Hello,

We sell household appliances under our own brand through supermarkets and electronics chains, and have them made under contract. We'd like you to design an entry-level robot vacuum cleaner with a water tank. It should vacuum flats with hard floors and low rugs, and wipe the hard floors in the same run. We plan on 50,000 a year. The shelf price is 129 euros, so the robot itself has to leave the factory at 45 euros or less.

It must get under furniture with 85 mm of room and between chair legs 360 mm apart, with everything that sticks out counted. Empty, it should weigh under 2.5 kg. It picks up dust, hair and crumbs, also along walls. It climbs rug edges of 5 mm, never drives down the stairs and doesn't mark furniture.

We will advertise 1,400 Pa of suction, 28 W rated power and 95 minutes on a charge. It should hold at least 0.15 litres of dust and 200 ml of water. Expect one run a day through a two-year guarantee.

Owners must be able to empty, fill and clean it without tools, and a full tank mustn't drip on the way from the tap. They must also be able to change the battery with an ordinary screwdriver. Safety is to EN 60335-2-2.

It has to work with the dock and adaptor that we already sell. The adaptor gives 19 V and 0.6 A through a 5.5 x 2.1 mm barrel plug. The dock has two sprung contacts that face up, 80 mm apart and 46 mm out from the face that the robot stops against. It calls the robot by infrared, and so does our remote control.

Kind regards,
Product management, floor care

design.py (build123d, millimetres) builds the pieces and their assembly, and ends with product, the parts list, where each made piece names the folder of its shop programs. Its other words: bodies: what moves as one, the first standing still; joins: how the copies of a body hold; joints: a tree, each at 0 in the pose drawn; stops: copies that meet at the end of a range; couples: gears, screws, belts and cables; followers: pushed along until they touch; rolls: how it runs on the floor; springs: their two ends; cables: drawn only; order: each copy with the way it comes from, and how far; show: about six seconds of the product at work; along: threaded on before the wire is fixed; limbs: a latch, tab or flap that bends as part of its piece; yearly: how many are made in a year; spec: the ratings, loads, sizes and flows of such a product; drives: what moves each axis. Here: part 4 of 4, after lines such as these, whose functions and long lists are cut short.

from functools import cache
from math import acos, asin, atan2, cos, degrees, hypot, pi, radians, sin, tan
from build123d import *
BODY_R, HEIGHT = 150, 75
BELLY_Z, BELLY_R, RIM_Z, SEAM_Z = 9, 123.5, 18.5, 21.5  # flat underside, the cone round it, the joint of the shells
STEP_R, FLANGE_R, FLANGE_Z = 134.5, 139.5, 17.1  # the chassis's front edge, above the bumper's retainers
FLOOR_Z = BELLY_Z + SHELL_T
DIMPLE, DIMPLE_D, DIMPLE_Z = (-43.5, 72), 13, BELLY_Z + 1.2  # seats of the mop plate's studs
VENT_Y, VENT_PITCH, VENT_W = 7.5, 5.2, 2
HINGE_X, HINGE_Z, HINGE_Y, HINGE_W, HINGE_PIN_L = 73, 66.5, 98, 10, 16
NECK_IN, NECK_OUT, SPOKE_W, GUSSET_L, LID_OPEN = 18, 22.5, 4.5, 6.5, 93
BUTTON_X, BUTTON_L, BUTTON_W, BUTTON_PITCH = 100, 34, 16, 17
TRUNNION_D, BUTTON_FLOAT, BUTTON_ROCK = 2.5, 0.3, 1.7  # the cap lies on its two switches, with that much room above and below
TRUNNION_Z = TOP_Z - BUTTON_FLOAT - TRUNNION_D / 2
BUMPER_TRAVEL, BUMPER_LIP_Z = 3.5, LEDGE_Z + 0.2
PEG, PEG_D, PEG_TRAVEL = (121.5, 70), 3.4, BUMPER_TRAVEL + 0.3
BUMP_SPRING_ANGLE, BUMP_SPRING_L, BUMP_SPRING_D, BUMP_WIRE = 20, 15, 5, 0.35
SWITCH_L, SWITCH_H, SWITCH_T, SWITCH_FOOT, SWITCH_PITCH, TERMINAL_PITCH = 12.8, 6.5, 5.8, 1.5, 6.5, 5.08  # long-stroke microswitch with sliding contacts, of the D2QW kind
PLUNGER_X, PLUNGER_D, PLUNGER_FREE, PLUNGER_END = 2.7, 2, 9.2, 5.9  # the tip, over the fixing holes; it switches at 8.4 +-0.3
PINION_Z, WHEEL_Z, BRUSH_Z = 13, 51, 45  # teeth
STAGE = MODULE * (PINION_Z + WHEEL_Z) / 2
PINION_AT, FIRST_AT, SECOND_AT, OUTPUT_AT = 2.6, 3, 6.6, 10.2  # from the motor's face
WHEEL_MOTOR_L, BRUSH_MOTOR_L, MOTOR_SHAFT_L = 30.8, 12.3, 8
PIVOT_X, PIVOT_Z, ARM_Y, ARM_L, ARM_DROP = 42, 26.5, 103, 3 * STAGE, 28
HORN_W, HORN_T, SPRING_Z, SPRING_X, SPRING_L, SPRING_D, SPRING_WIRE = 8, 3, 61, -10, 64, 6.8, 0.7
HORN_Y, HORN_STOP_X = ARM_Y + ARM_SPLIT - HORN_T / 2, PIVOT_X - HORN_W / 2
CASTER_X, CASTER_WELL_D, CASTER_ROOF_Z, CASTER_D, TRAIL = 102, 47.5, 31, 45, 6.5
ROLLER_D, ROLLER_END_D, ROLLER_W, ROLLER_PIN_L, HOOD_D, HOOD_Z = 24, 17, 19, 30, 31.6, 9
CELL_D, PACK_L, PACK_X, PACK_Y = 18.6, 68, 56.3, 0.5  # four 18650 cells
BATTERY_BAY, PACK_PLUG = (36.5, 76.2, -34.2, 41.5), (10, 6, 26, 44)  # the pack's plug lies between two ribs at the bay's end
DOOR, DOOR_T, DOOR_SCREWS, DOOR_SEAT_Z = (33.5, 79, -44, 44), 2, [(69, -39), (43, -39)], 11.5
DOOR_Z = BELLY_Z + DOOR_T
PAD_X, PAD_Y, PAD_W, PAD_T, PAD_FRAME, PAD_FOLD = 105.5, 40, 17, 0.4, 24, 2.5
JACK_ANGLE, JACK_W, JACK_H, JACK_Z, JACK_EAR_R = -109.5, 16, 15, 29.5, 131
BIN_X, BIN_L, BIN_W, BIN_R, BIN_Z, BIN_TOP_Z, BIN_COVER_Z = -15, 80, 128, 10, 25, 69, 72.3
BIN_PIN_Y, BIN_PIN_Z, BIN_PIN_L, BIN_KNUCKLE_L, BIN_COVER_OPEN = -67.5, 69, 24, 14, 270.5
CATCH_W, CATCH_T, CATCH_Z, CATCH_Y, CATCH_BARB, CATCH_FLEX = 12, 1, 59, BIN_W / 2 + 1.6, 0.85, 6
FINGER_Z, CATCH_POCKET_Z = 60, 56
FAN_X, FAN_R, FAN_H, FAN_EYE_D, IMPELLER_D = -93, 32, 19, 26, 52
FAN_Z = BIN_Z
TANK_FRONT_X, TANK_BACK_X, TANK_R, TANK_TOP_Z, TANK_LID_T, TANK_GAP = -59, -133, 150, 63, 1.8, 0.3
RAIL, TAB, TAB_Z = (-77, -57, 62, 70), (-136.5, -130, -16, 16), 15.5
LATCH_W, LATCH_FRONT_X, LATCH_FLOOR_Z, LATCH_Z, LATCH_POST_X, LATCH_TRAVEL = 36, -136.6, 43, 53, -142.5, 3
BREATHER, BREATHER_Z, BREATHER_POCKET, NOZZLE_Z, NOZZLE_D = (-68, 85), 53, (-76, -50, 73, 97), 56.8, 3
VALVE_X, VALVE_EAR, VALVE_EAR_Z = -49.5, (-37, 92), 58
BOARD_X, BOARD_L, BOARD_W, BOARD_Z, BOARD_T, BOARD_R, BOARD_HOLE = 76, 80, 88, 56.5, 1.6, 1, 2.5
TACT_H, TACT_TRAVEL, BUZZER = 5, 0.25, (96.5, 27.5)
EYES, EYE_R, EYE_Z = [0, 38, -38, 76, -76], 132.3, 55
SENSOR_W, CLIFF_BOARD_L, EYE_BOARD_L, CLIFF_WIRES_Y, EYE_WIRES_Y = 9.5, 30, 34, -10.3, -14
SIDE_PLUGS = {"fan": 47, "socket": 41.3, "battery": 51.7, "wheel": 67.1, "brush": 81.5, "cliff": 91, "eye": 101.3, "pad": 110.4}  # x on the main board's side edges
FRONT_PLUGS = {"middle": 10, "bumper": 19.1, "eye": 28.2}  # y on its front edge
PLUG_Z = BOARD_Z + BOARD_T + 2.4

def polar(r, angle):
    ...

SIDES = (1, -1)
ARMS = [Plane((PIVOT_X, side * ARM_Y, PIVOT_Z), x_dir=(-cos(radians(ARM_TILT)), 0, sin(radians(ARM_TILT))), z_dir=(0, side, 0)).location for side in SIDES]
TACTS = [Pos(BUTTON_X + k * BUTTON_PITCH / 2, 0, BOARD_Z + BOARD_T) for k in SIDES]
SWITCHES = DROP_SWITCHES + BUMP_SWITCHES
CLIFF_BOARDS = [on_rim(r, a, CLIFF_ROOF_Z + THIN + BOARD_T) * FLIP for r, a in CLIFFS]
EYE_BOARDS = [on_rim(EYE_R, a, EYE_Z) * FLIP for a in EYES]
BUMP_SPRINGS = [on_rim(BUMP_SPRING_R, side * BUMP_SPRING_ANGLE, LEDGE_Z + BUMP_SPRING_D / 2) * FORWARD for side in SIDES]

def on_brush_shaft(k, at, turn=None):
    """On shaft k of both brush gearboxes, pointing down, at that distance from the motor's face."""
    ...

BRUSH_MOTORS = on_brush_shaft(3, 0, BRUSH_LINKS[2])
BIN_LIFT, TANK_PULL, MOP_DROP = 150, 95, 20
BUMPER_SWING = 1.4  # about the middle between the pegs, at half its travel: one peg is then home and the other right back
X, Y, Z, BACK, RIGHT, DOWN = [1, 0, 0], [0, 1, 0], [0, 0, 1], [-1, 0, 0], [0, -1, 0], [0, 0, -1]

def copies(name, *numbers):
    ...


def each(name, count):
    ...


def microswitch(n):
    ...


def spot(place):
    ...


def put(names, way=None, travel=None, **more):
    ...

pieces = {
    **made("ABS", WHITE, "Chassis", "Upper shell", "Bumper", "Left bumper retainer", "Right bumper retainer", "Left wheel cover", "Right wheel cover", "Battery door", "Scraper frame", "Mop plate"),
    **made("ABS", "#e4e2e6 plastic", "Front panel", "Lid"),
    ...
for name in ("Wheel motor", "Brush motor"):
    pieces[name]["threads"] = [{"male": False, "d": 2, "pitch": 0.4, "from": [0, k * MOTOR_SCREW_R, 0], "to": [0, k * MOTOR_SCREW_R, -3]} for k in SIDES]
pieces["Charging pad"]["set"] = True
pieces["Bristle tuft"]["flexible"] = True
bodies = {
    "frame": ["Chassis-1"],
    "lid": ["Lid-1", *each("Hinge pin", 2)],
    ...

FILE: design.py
joins = [["Sensor window-1", "Bumper-1", "glue"], ["Buffer strip-1", "Bumper-1", "glue"], ["Scraper lip-1", "Scraper frame-1", "overmould"],
         ["Caster stem-1", "Caster cup-1", "press"], ["Roller pin-1", "Caster roller-1", "press"], ["Bin hinge pin-1", "Bin cover-1", "press"],
         ["Inlet gasket-1", "Chassis-1", "glue"], ["Battery pad-1", "Chassis-1", "glue"], ["Outlet gasket-1", "Duct plate-1", "glue"], ["Fan gasket-1", "Duct plate-1", "glue"],
         ["Duct gasket-1", "Duct plate-1", "glue"], ["Cover gasket-1", "Bin cover-1", "glue"], ["Fine filter edge-1", "Filter frame-1", "press"], ["Filter tape-1", "Filter frame-1", "glue"],
         *[[magnet, seat, "glue"] for magnet, seat in zip(each("Bin magnet", 4), ["Chassis-1"] * 2 + ["Dust bin-1"] * 2)],
         *[[magnet, seat, "glue"] for magnet, seat in zip(each("Mop magnet", 4), ["Chassis-1"] * 2 + ["Mop plate-1"] * 2)],
         *[[strip, "Mop plate-1", "glue"] for strip in each("Hook strip", 2)], *[[strip, "Mop cloth-1", "sew"] for strip in each("Loop strip", 2)],
         *[[window, f"Cliff sensor holder-{k // 2 + 1}", "glue"] for k, window in enumerate(each("Cliff sensor window", 6))],
         ["Tank top-1", "Water tank-1", "weld"],  # ultrasonically, with the horn on the floor's rim; the 0.4 ridge on the tongue, which melts away, is left off
         ["Fill plug-1", "Tank top-1", "press"], ["Breather seal-1", "Tank top-1", "press"]]
joints = [
    {"name": "lid", "type": "hinge", "on": "frame", "moves": "lid", "at": [HINGE_X, 0, HINGE_Z], "axis": Y, "range": [0, LID_OPEN], "holds_by": "hand"},  # its weight keeps it shut, and open past 86 degrees
    {"name": "button", "type": "hinge", "on": "frame", "moves": "button", "at": [BUTTON_X, 0, TRUNNION_Z], "axis": Y, "range": [-BUTTON_ROCK, BUTTON_ROCK], "holds_by": "hand"},
    # a knock on the nose slides it back; one on a flank also turns it, and trips only the switch on that side
    {"name": "bumper", "type": "turn-slide", "on": "frame", "moves": "bumper", "at": [PEG[0], 0, FLANGE_Z], "axis": BACK, "about": Z,
     "range": {"slide": [0, BUMPER_TRAVEL], "turn": [-BUMPER_SWING, BUMPER_SWING]}, "after": {"bumper.slide": BUMPER_TRAVEL / 2}},
    {"name": "caster swivel", "type": "hinge", "on": "frame", "moves": "caster", "at": [CASTER_X, 0, CASTER_ROOF_Z], "axis": Z},
    {"name": "caster roller", "type": "hinge", "on": "caster", "moves": "roller", "at": [CASTER_X - TRAIL, 0, ROLLER_D / 2], "axis": Y},
    {"name": "fan", "type": "hinge", "on": "frame", "moves": "impeller", "at": [FAN_X, 0, FAN_Z + FAN_H], "axis": DOWN},
    {"name": "bin", "type": "slide", "on": "frame", "moves": "bin", "at": [BIN_X, 0, BIN_Z], "axis": Z, "range": [0, BIN_LIFT], "comes_out": True, "after": {"lid": LID_OPEN},
     "holds_by": "hand"},  # lifted out by hand; in its place the magnets hold it down
    {"name": "bin cover", "type": "hinge", "on": "bin", "moves": "bin cover", "at": [BIN_X, BIN_PIN_Y, BIN_PIN_Z], "axis": X, "range": [0, BIN_COVER_OPEN], "holds_by": ["Bin cover-1", "Dust bin-1"],
     "after": {"lid": LID_OPEN, "bin": BIN_LIFT, "bin catch": CATCH_FLEX}},
    {"name": "tank", "type": "slide", "on": "frame", "moves": "tank", "at": [TANK_BACK_X, 0, TAB_Z], "axis": BACK, "range": [0, TANK_PULL], "comes_out": True, "after": {"tank latch": LATCH_TRAVEL}, "holds_by": ["Tank latch-1", "Upper shell-1"]},
    {"name": "tank latch", "type": "slide", "on": "tank", "moves": "tank latch", "at": [LATCH_POST_X, 0, LATCH_Z], "axis": DOWN, "range": [0, LATCH_TRAVEL]},
    # its studs sit in the underside's seats, where the magnets keep them
    {"name": "mop", "type": "slide", "on": "frame", "moves": "mop", "at": [DIMPLE[0], 0, DIMPLE_Z], "axis": DOWN, "range": [0, MOP_DROP], "comes_out": True, "lifted": True, "holds_by": ["Mop magnet-1", "Mop magnet-3"]},
]
stops = [{"joint": "lid", "at": 0, "between": ["Lid-1", "Upper shell-1"]}, {"joint": "lid", "at": LID_OPEN, "between": ["Lid-1", "Front panel-1"]},
         {"joint": "bumper.slide", "at": 0, "between": ["Left bumper retainer-1", "Chassis-1"]}, {"joint": "bumper.slide", "at": BUMPER_TRAVEL, "between": ["Bumper-1", "Upper shell-1"]},
         {"joint": "tank latch", "at": 0, "between": ["Tank latch-1", "Latch washer-1"]}, {"joint": "tank latch", "at": LATCH_TRAVEL, "between": ["Tank latch-1", "Tank top-1"]},
         *[{"joint": "bin cover", "at": at, "between": ["Bin cover-1", "Dust bin-1"]} for at in (0, BIN_COVER_OPEN)]]
limbs = [{"name": "bin catch", "of": "Bin cover-1", "box": [[BIN_X - CATCH_W / 2, CATCH_Y - 0.9, CATCH_POCKET_Z], [BIN_X + CATCH_W / 2, CATCH_Y + 2, BIN_TOP_Z]],
          "at": [BIN_X, CATCH_Y + CATCH_T / 2, BIN_TOP_Z], "axis": X, "range": [0, CATCH_FLEX]}]
springs = [{"copy": "Latch spring-1", "from": ["tank", [LATCH_POST_X, 0, LATCH_FLOOR_Z]], "to": ["tank latch", [LATCH_POST_X, 0, LATCH_Z]]}]
drives = [{"joint": "fan", "by": ["Fan housing-1", "Fan impeller-1"], "rated": 0.007, "peak": 0.015, "speed": 17000 * 6}]
couples, followers, modules, brush_drives, brushes = [], [], [], [], []

for n, (side, name) in enumerate(zip(SIDES, ("left", "right")), 1):
    case, base, shell = (f"{name.capitalize()} {part}-1" for part in ("arm case", "brush gear base", "brush gear case"))
    out, inward, tufts = [0, side, 0], [0, -side, 0], copies("Bristle tuft", 3 * n - 2, 3 * n - 1, 3 * n)
    arm_screws = copies("Arm screw", 3 * n - 2, 3 * n - 1, 3 * n)
    bodies[f"{name} arm"] = [case, f"Arm cover-{n}", f"Wheel motor-{n}", *copies("Axle bush", n, n + 2), *copies("Gear pin", n, n + 4), *copies("Motor screw", 2 * n - 1, 2 * n), *arm_screws]
    # the robot's weight holds the arm on its upper stop, against the spring
    joints.append({"name": f"{name} suspension", "type": "hinge", "on": "frame", "moves": f"{name} arm", "at": spot(ARMS[n - 1]), "axis": RIGHT, "range": [0, ARM_DROP], "holds_by": "load", "lifted": True})
    stops += [{"joint": f"{name} suspension", "at": at, "between": [case, "Chassis-1"]} for at in (0, ARM_DROP)]
    # the two gear trains, from the output back to the motor
    for drive, carrier, k, output, motor, first_teeth, axis, places in (
            ("wheel", f"{name} arm", n, [f"Axle gear-{n}", f"Axle-{n}", f"Wheel hub-{n}", f"Tyre-{n}"], "Wheel motor", WHEEL_Z, Y, [ARMS[n - 1] * Pos(i * STAGE, 0) for i in (3, 2, 1, 0)]),
            ("brush", "frame", n + 2, [f"Brush gear-{n}", f"Brush core-{n}", f"Brush hub-{n}", *tufts], "Brush motor", BRUSH_Z, [0, 0, -side], [on_brush_shaft(i, OUTPUT_AT)[n - 1] for i in range(4)])):
        shafts = [f"{name} {drive}{part}" for part in ("", " second gear", " first gear", " rotor")]
        parts = [output, [f"Compound gear-{k + 4}"], [f"Compound gear-{k}"], [f"Pinion-{k}", f"{motor} shaft-{n}"]]
        for shaft, members, place in zip(shafts, parts, places):
            bodies[shaft] = members
            joints.append({"name": shaft, "type": "hinge", "on": carrier, "moves": shaft, "at": spot(place), "axis": axis})
        couples += [{"follows": shafts[i + 1], "drive": shafts[i], "ratio": -count / PINION_Z, "between": [parts[i + 1][0], parts[i][0]]} for i, count in enumerate((first_teeth, WHEEL_Z, WHEEL_Z))]
        joins.append([f"Pinion-{k}", f"{motor} shaft-{n}", "press"])
    drives += [{"joint": f"{name} wheel", "by": [f"Wheel motor-{n}", f"Wheel motor shaft-{n}"], "rated": 0.14, "peak": 0.38, "speed": 530},
               {"joint": f"{name} brush", "by": [f"Brush motor-{n}", f"Brush motor shaft-{n}"], "rated": 0.02, "peak": 0.1, "speed": 930}]
    joins += [*[[pin, case, "press"] for pin in copies("Axle bush", n, n + 2) + copies("Gear pin", n, n + 4)], *[[pin, shell, "press"] for pin in copies("Gear pin", n + 2, n + 6, n + 8)], [f"Gear pin-{n + 2}", base, "press"],
              [f"Axle gear-{n}", f"Axle-{n}", "press"], [f"Wheel hub-{n}", f"Axle-{n}", "press"], [f"Tyre-{n}", f"Wheel hub-{n}", "overmould"],
              [f"Brush core-{n}", f"Brush gear-{n}", "press"], *[[f"Brush hub-{n}", insert, "overmould"] for insert in (f"Brush core-{n}", *tufts)],
              [f"Hinge pin-{n}", "Lid-1", "press"], [f"Push switch-{n}", "Main board-1", "solder"],
              [f"Charging pad-{n}", "Chassis-1", "stake"],  # its two legs are folded over, not upset
              [f"Microswitch-{n}", "Chassis-1", "press"], [f"Microswitch-{n + 2}", "Upper shell-1", "press"],  # on two pins each, and kept there by a rib of the shell or by the panel
              [f"Drip fitting-{n}", "Water tank-1", "press"], [f"Wick-{n}", f"Drip fitting-{n}", "press"]]
    for switch, k, pusher in ((f"{name} drop switch", n, case), (f"{name} bumper switch", n + 2, "Bumper-1")):
        bodies[switch] = [f"Microswitch plunger-{k}"]
        joints.append({"name": switch, "type": "slide", "on": "frame", "moves": switch, "at": spot(SWITCHES[k - 1] * Pos(PLUNGER_X, PLUNGER_FREE, SWITCH_T / 2)),
                       "axis": [round(-v, 4) for v in Plane(SWITCHES[k - 1]).y_dir], "range": [0, round(PLUNGER_FREE - PLUNGER_END, 1)]})
        followers.append({"joint": switch, "between": [f"Microswitch plunger-{k}", pusher], "toward": -1})
    key = ("power key", "dock key")[n - 1]
    bodies[key] = [f"Push switch button-{n}"]
    joints.append({"name": key, "type": "slide", "on": "frame", "moves": key, "at": spot(TACTS[n - 1] * Pos(0, 0, TACT_H)), "axis": DOWN, "range": [0, TACT_TRAVEL]})
    followers.append({"joint": key, "between": [f"Push switch button-{n}", "Button cap-1"], "toward": -1})
    springs += [{"copy": f"Suspension spring-{n}", "from": ["frame", [SPRING_X, side * HORN_Y, SPRING_Z]], "to": [f"{name} arm", [SPRING_X + SPRING_L, side * HORN_Y, SPRING_Z]]},
                {"copy": f"Bumper spring-{n}", "from": ["frame", spot(BUMP_SPRINGS[n - 1])], "to": ["bumper", spot(BUMP_SPRINGS[n - 1] * Pos(0, 0, BUMP_SPRING_L))]}]
    modules += [
        {"group": f"{name} wheel", "steps": [put(f"Wheel hub-{n}"), put(f"Tyre-{n}", out, 25)]},
        {"group": f"{name} wheel module", "steps": [
            put(case), put(f"Axle bush-{n}", inward, 10), put(f"Axle bush-{n + 2}", out, 15), put([f"Wheel motor-{n}", f"Wheel motor shaft-{n}"], inward, 45),
            put(copies("Motor screw", 2 * n - 1, 2 * n), out, 15), put(f"Pinion-{n}", out, 15), put(copies("Gear pin", n, n + 4), out, 15), put(f"Compound gear-{n}", out, 20),
            put(f"Compound gear-{n + 4}", out, 20), put(f"Axle-{n}", out, 40), put(f"Axle gear-{n}", out, 15),
            put(f"@{name} wheel", inward, 40),  # before the cover, so that the press can back the axle's end
            put(f"Arm cover-{n}", out, 15), put(arm_screws, out, 15)]},
        put(f"@{name} wheel module", DOWN, 80, turn={"at": spot(ARMS[n - 1]), "axis": RIGHT, "angle": 11}),
        put(f"{name.capitalize()} wheel cover-1", DOWN, 15), put(copies("Wheel cover screw", n, n + 2, n + 4), DOWN, 20),
        put(microswitch(n), Z, 20), put(f"Suspension spring-{n}", Z, 15)]
    brushes += [{"group": f"{name} brush", "steps": [put(tufts), put(f"Brush hub-{n}", Z, 15), put(f"Brush core-{n}", Z, 15)]}, put(f"@{name} brush", DOWN, 15)]
    brush_drives += [
        {"group": f"{name} brush output", "steps": [put(base), put(f"Brush gear-{n}", Z, 25)]},
        {"group": f"{name} brush drive", "steps": [
            put(shell), put([f"Brush motor-{n}", f"Brush motor shaft-{n}"], Z, 15), put(copies("Motor screw", 2 * n + 3, 2 * n + 4), DOWN, 20), put(f"Pinion-{n + 2}", DOWN, 20),
            put(copies("Gear pin", n + 2, n + 6), DOWN, 20), put(f"Compound gear-{n + 2}", DOWN, 20), put(f"Compound gear-{n + 6}", DOWN, 20),
            put(f"Gear pin-{n + 8}", DOWN, 20), put(f"@{name} brush output", DOWN, 15)]},
        put(f"@{name} brush drive", Z, 70), put(copies("Brush drive screw", n, n + 2, n + 4), Z, 50)]

# The tyres, the brush hubs and the scraper's lip are moulded on, and the filter's tape is wrapped on, not pushed on
order = [
    put("Chassis-1"), put(each("Charging pad", 2), DOWN, 10), put("Inlet gasket-1", Z, 50), put(copies("Bin magnet", 1, 2), Z, 50), put(copies("Mop magnet", 1, 2), Z, 60), put("Battery pad-1", DOWN, 45),
    put(each("Cliff sensor holder", 3), DOWN, 15), put(each("Cliff sensor window", 6), DOWN, 10), put(each("Cliff sensor board", 3), Z, 50), put(each("Cliff sensor screw", 3), Z, 50),
    {"group": "caster", "steps": [put("Caster cup-1"), put("Caster stem-1", Z, 10), put("Caster roller-1", DOWN, 30), put("Roller pin-1", Y, 40)]},
    put("@caster", DOWN, 45), put("Caster clip-1", BACK, 12), *modules, *brush_drives,
    {"group": "duct", "steps": [put("Duct plate-1"), put("Duct gasket-1", DOWN, 10), put(["Outlet gasket-1", "Fan gasket-1"], Z, 10)]},
    put("@duct", Z, 55), put(each("Duct screw", 3), Z, 55), put(["Fan housing-1", "Fan impeller-1"], Z, 50), put(each("Fan screw", 2), Z, 55),
    put("Charging socket-1", Z, 50), put("Socket screw-1", Z, 55), put("Air valve-1", Z, 25), put("Valve screw-1", Z, 20),
    {"group": "main board", "steps": [put("Main board-1"), put(["Push switch-1", "Push switch button-1"], Z, 10), put(["Push switch-2", "Push switch button-2"], Z, 10)]},
    put("@main board", Z, 20), put(each("Board screw", 4), Z, 20),
    {"group": "tank", "steps": [put("Water tank-1"), put("Tank top-1", Z, 25), put(each("Drip fitting", 2), DOWN, 10), put(each("Wick", 2), DOWN, 10), put("Breather seal-1", Z, 15), put("Fill plug-1", Z, 10),
                                put("Latch spring-1", Z, 25), put("Tank latch-1", Z, 25), put("Latch washer-1", Z, 15), put("Latch screw-1", Z, 20)]},
    put("@tank", BACK, TANK_PULL),
    {"group": "filter", "steps": [put("Filter frame-1"), put("Mesh prefilter-1", BACK, 15), put("Filter foam-1", BACK, 15), put(["Fine filter-1", "Fine filter edge-1"], BACK, 15), put("Filter tape-1", DOWN, 45)]},
    {"group": "bin cover", "steps": [put("Bin cover-1"), put("Cover gasket-1", DOWN, 15)]},
    {"group": "bin", "steps": [put("Dust bin-1"), put(copies("Bin magnet", 3, 4), DOWN, 10), put("@filter", Z, 45), put("@bin cover", Z, 15), put("Bin hinge pin-1", X, 60)]},
    {"group": "lid", "steps": [put("Lid-1"), put("Hinge pin-1", Y, 50), put("Hinge pin-2", RIGHT, 50)]},
    {"group": "top", "steps": [put("Upper shell-1"), put(each("Obstacle sensor board", 5), DOWN, 40), put(each("Obstacle sensor screw", 5), DOWN, 40),
                               put(microswitch(3), Z, 12), put(microswitch(4), Z, 12), put(each("Bumper spring", 2), Z, 12),
                               put("@bin", Z, 55), put("Button cap-1", Z, 15), put("@lid", Z, 40), put("Front panel-1", Z, 15), put(each("Panel screw", 6), DOWN, 50)]},
    put("@top", Z, 60), put(each("Case screw", 10), DOWN, 50),
    {"group": "bumper", "steps": [put("Bumper-1"), put("Sensor window-1", X, 140), put("Buffer strip-1", X, 145)]},
    put("@bumper", X, 160), put("Left bumper retainer-1", DOWN, 20), put("Right bumper retainer-1", DOWN, 20), put(each("Retainer screw", 6), DOWN, 20),
    {"group": "scraper", "steps": [put("Scraper frame-1"), put("Scraper lip-1", X, 25)]},
    put("@scraper", DOWN, 12), put(each("Scraper screw", 5), DOWN, 15), put(["Battery pack-1", "Battery plug-1"], DOWN, 50),
    put("Battery door-1", path=[[0, -2.6, -0.7], [0, 0, -30]], turn={"at": [PACK_X, DOOR[3], DOOR_Z], "axis": X, "angle": 15}), put(each("Door screw", 2), DOWN, 20),
    *brushes,
    {"group": "mop cloth", "steps": [put("Mop cloth-1"), put(each("Loop strip", 2), Z, 10)]},
    {"group": "mop", "steps": [put("Mop plate-1"), put(copies("Mop magnet", 3, 4), DOWN, 10), put(each("Hook strip", 2), DOWN, 10), put("@mop cloth", DOWN, 10)]},
    put("@mop", DOWN, MOP_DROP),
]

# Rails: 14.4 V from the pack, 2.9 A with every motor stalled, behind its protection, a 3 A fuse and the main switch, a transistor that the power key
#   turns on and the controller holds on; 3.3 V, 0.6 A from a converter that is fed from behind that switch or by the adapter;
#   19 V, 0.6 A from the socket or the pads, each through its own diode, to the charger, which runs only while the controller enables it.
# Each wheel: an H-bridge limited to 0.5 A, an encoder input and a drop switch input, on one plug at its side of the board.
# Each brush motor (0.3 A) and the valve (0.1 A): a low-side switch with a flyback diode. The fan (1.1 A): supply, speed command and speed sense.
# Three cliff and five obstacle boards: 3.3 V, a pulsed emitter line, an analogue input and, for the latter, a receiver input. Two bumper switch inputs.
# Plugs that fit each other's sockets have the same pin-out. The left brush motor's wires are soldered on crosswise, so that it turns the other way.
# There is no stop button: the keys, the drop switches and the current limits stop the drives, and the main switch drops out if the controller's watchdog resets it.
# The battery's lead is 80 longer than drawn, so that its plug comes out with the pack, and those to the upper shell 100, so that it can be lifted
RED, DARK = "red plastic", "black plastic"


def lead(d, finish, points, start=None, body="frame"):
    """A cable through the points; it leaves the first along start."""
    ways = [Vector(b) - Vector(a) for a, b in zip(points, points[1:])]
    ways = [Vector(start or ways[0]), *[a.normalized() + b.normalized() for a, b in zip(ways, ways[1:])], ways[-1]]
    return {"d": d, "finish": finish, "through": [[body if k == 0 else "frame", [round(v, 2) for v in p], [round(v, 3) for v in way.normalized()]] for k, (p, way) in enumerate(zip(points, ways))]}


def twin(d, points, apart, start=None, body="frame"):
    """A red and a black wire side by side."""
    return [lead(d, finish, [Vector(p) + Vector(apart) * k / 2 for p in points], start, body) for k, finish in zip(SIDES, (RED, DARK))]


def sensor_loom(points):
    """Up from a sensor board: one sleeve with the supply and signal wires, and the return wire."""
    return twin(1.2, points, [0.7, 0.7, -0.7], Z)


def on_side(side, *points):
    return [(x, side * y, z) for x, y, z in points]


def side_plug(side, name, shift=0):
    return on_side(side, *[(SIDE_PLUGS[name] + shift, BOARD_W / 2 + out, PLUG_Z) for out in (4, 0)])


def front_plug(side, name):
    return on_side(side, *[(BOARD_X + BOARD_L / 2 + out, FRONT_PLUGS[name], PLUG_Z) for out in (2, 0)])


CLIFF_WIRES = [spot(place * Pos(0, CLIFF_WIRES_Y)) for place in CLIFF_BOARDS]
EYE_WIRES = [spot(place * Pos(0, EYE_WIRES_Y)) for place in EYE_BOARDS]
GALLERY = [(-22, 73, 47.5), (5, 76.7, 48.3), (27, 71, 53)]  # between the bin's well and a wheel housing
cables = [
    lead(3.2, DARK, [(PACK_X, PACK_Y + (PACK_L + PACK_PLUG[1]) / 2, PACK_PLUG[3]), (PACK_X, 37.6, 49.5), (PACK_X, 33, 54), (PACK_X + 1, 24, 54.2), (62.5, -18, 54.2), (62.5, -36, 54.2), (62.5, -48, 54), (59, -59, 54.5), (52.5, -57, 59.5), *side_plug(-1, "battery")]),
    lead(2, DARK, [(*polar(135.2, JACK_ANGLE), 32), (-43.5, -117, 35), (-48, -96, 44), (-42, -77, 50), *on_side(-1, *GALLERY), (39, -58, 59.5), *side_plug(-1, "socket")]),
    lead(2.4, DARK, [(FAN_X + 16, 6, 58.8), (-75, 26, 57), (-63, 53, 54), (-55.3, 63, 53), (-44, 70.5, 50.5), *GALLERY, (41.5, 58, 59.5), *side_plug(1, "fan", -2)], Y),
    *twin(0.9, [(VALVE_X + 3, BREATHER[1] - 7, 55.5), (-39, 73.5, 54), *[(x, y, z + 4) for x, y, z in GALLERY], (46, 60, 61), *side_plug(1, "fan", 4)], [0.7, 0, -0.7], [1, -2, 0]),
    *sensor_loom([CLIFF_WIRES[0], (131, 7, 35), (125, -4, 44), (124.6, -9.5, 54), *front_plug(-1, "middle")]),
    *sensor_loom([EYE_WIRES[0], (126.5, 12, 60.5), *front_plug(1, "middle")]),
]
for n, (side, name) in enumerate(zip(SIDES, ("left", "right"))):
    terminals = [spot(BRUSH_MOTORS[n] * Pos(k * 9, 0, -BRUSH_MOTOR_L - 2.5)) for k in SIDES]
    cables += [
        lead(2.6, DARK, [spot(ARMS[n] * Pos(-8, side * 6, -WHEEL_MOTOR_L - 3.1)), *on_side(side, (48, 69.7, 43), (55, 68, 54.5), (64.5 + 2 * side, 59, 60)), *side_plug(side, "wheel", 2 * side)], Z, f"{name} arm"),
        *twin(0.9, [spot(SWITCHES[n] * Pos(-TERMINAL_PITCH, -4, SWITCH_T / 2)), *on_side(side, (30, 91, 54.3), (42, 72, 60), *([(58, 57, 61)], [(58, 65, 63), (70, 57, 63)])[n]), *side_plug(side, "wheel", -5 * side)], X, [0, -side, 0]),
        lead(1.1, (DARK, RED)[n], [terminals[0], *on_side(side, (72, 80, 57.5), (79.5, 60, 60)), *side_plug(side, "brush", -1)], Z),
        lead(1.1, (RED, DARK)[n], [terminals[1], *on_side(side, (81.5, 68, 58.5), (83.2, 57, 60.5)), *side_plug(side, "brush", 1)], Z),
        *sensor_loom([CLIFF_WIRES[n + 1], *on_side(side, (38 - side * 11, 130 + side, 35), (58, 126, 40), (82, 104, 44), (89.5, 82, 52), (91.8, 60, 60)), *side_plug(side, "cliff")]),
        *sensor_loom([EYE_WIRES[n + 3], *on_side(side, *[(*polar(EYE_R + 4.7, EYES[3]), 59.5)][:1 - n], (52, 123, 60.5), (78, 109, 60), (89, 93, 58), (96, 72, 58.5), (100.5, 55, 60.5)), *side_plug(side, "eye")]),
        *sensor_loom([EYE_WIRES[n + 1], *on_side(side, *[(*polar(EYE_R + 4.7, EYES[1]), 59.5)][:1 - n], (115.5, 63, 60.5), (126, 42, 60), (125, 31.5, 60.2)), *front_plug(side, "eye")]),
        *twin(0.8, [spot(SWITCHES[n + 2] * Pos(0, -4.6, SWITCH_T / 2)), *on_side(side, (97.2, 70.6, 64.5), (103, 69.5, 62.8), (112, 62, 63.2), (122, 42, 62.8), (128, 25, 61.8), (123.5, 19.3, 60.5)), *front_plug(side, "bumper")], [0.6, 0.6, 0], DOWN),
        lead(1.2, (RED, DARK)[n], [*on_side(side, (PAD_X + PAD_W / 2 - 1.5, PAD_Y, FLOOR_Z + PAD_T), (113, 42, 30), (113.5, 53, 48), (112, 55, 57)), *side_plug(side, "pad")], Z)]

WORK = {"left brush": 720, "right brush": 720, "fan": 3600}
product = {
    "name": "Robot vacuum cleaner", "yearly": 50000,
    "pieces": pieces, "bodies": bodies, "joins": joins, "joints": joints, "stops": stops, "limbs": limbs, "couples": couples, "followers": followers, "springs": springs, "drives": drives, "cables": cables, "order": order,
    "rolls": {"along": X, "wheels": [["left wheel", "Tyre-1"], ["right wheel", "Tyre-2"], ["caster roller", "Caster roller-1"]]},
    "show": [{"move": {"roll": 300, **WORK}, "seconds": 2.5, "steady": True}, {"move": {"bumper.slide": BUMPER_TRAVEL}, "seconds": 0.3}, {"move": {"bumper.slide": 0, "roll": 200}, "seconds": 0.7},
             {"move": {"lid": LID_OPEN, "tank latch": LATCH_TRAVEL}, "seconds": 1.2}, {"move": {"bin": BIN_LIFT / 2, "tank": TANK_PULL}, "seconds": 1.3}],
    "spec": {"size": [None, None, HEIGHT], "grams": 2000,
             "volts": 14.4, "watts": 28, "run_hours": 1.58,  # the rating plate's power; the running time is at the mean of 22 W
             "flows": [{"of": "air", "bar": 0.014, "in": [22, 0, BELLY_Z + 1], "out": [-122, VENT_Y + VENT_PITCH, BELLY_Z + 1.5]}]},
}
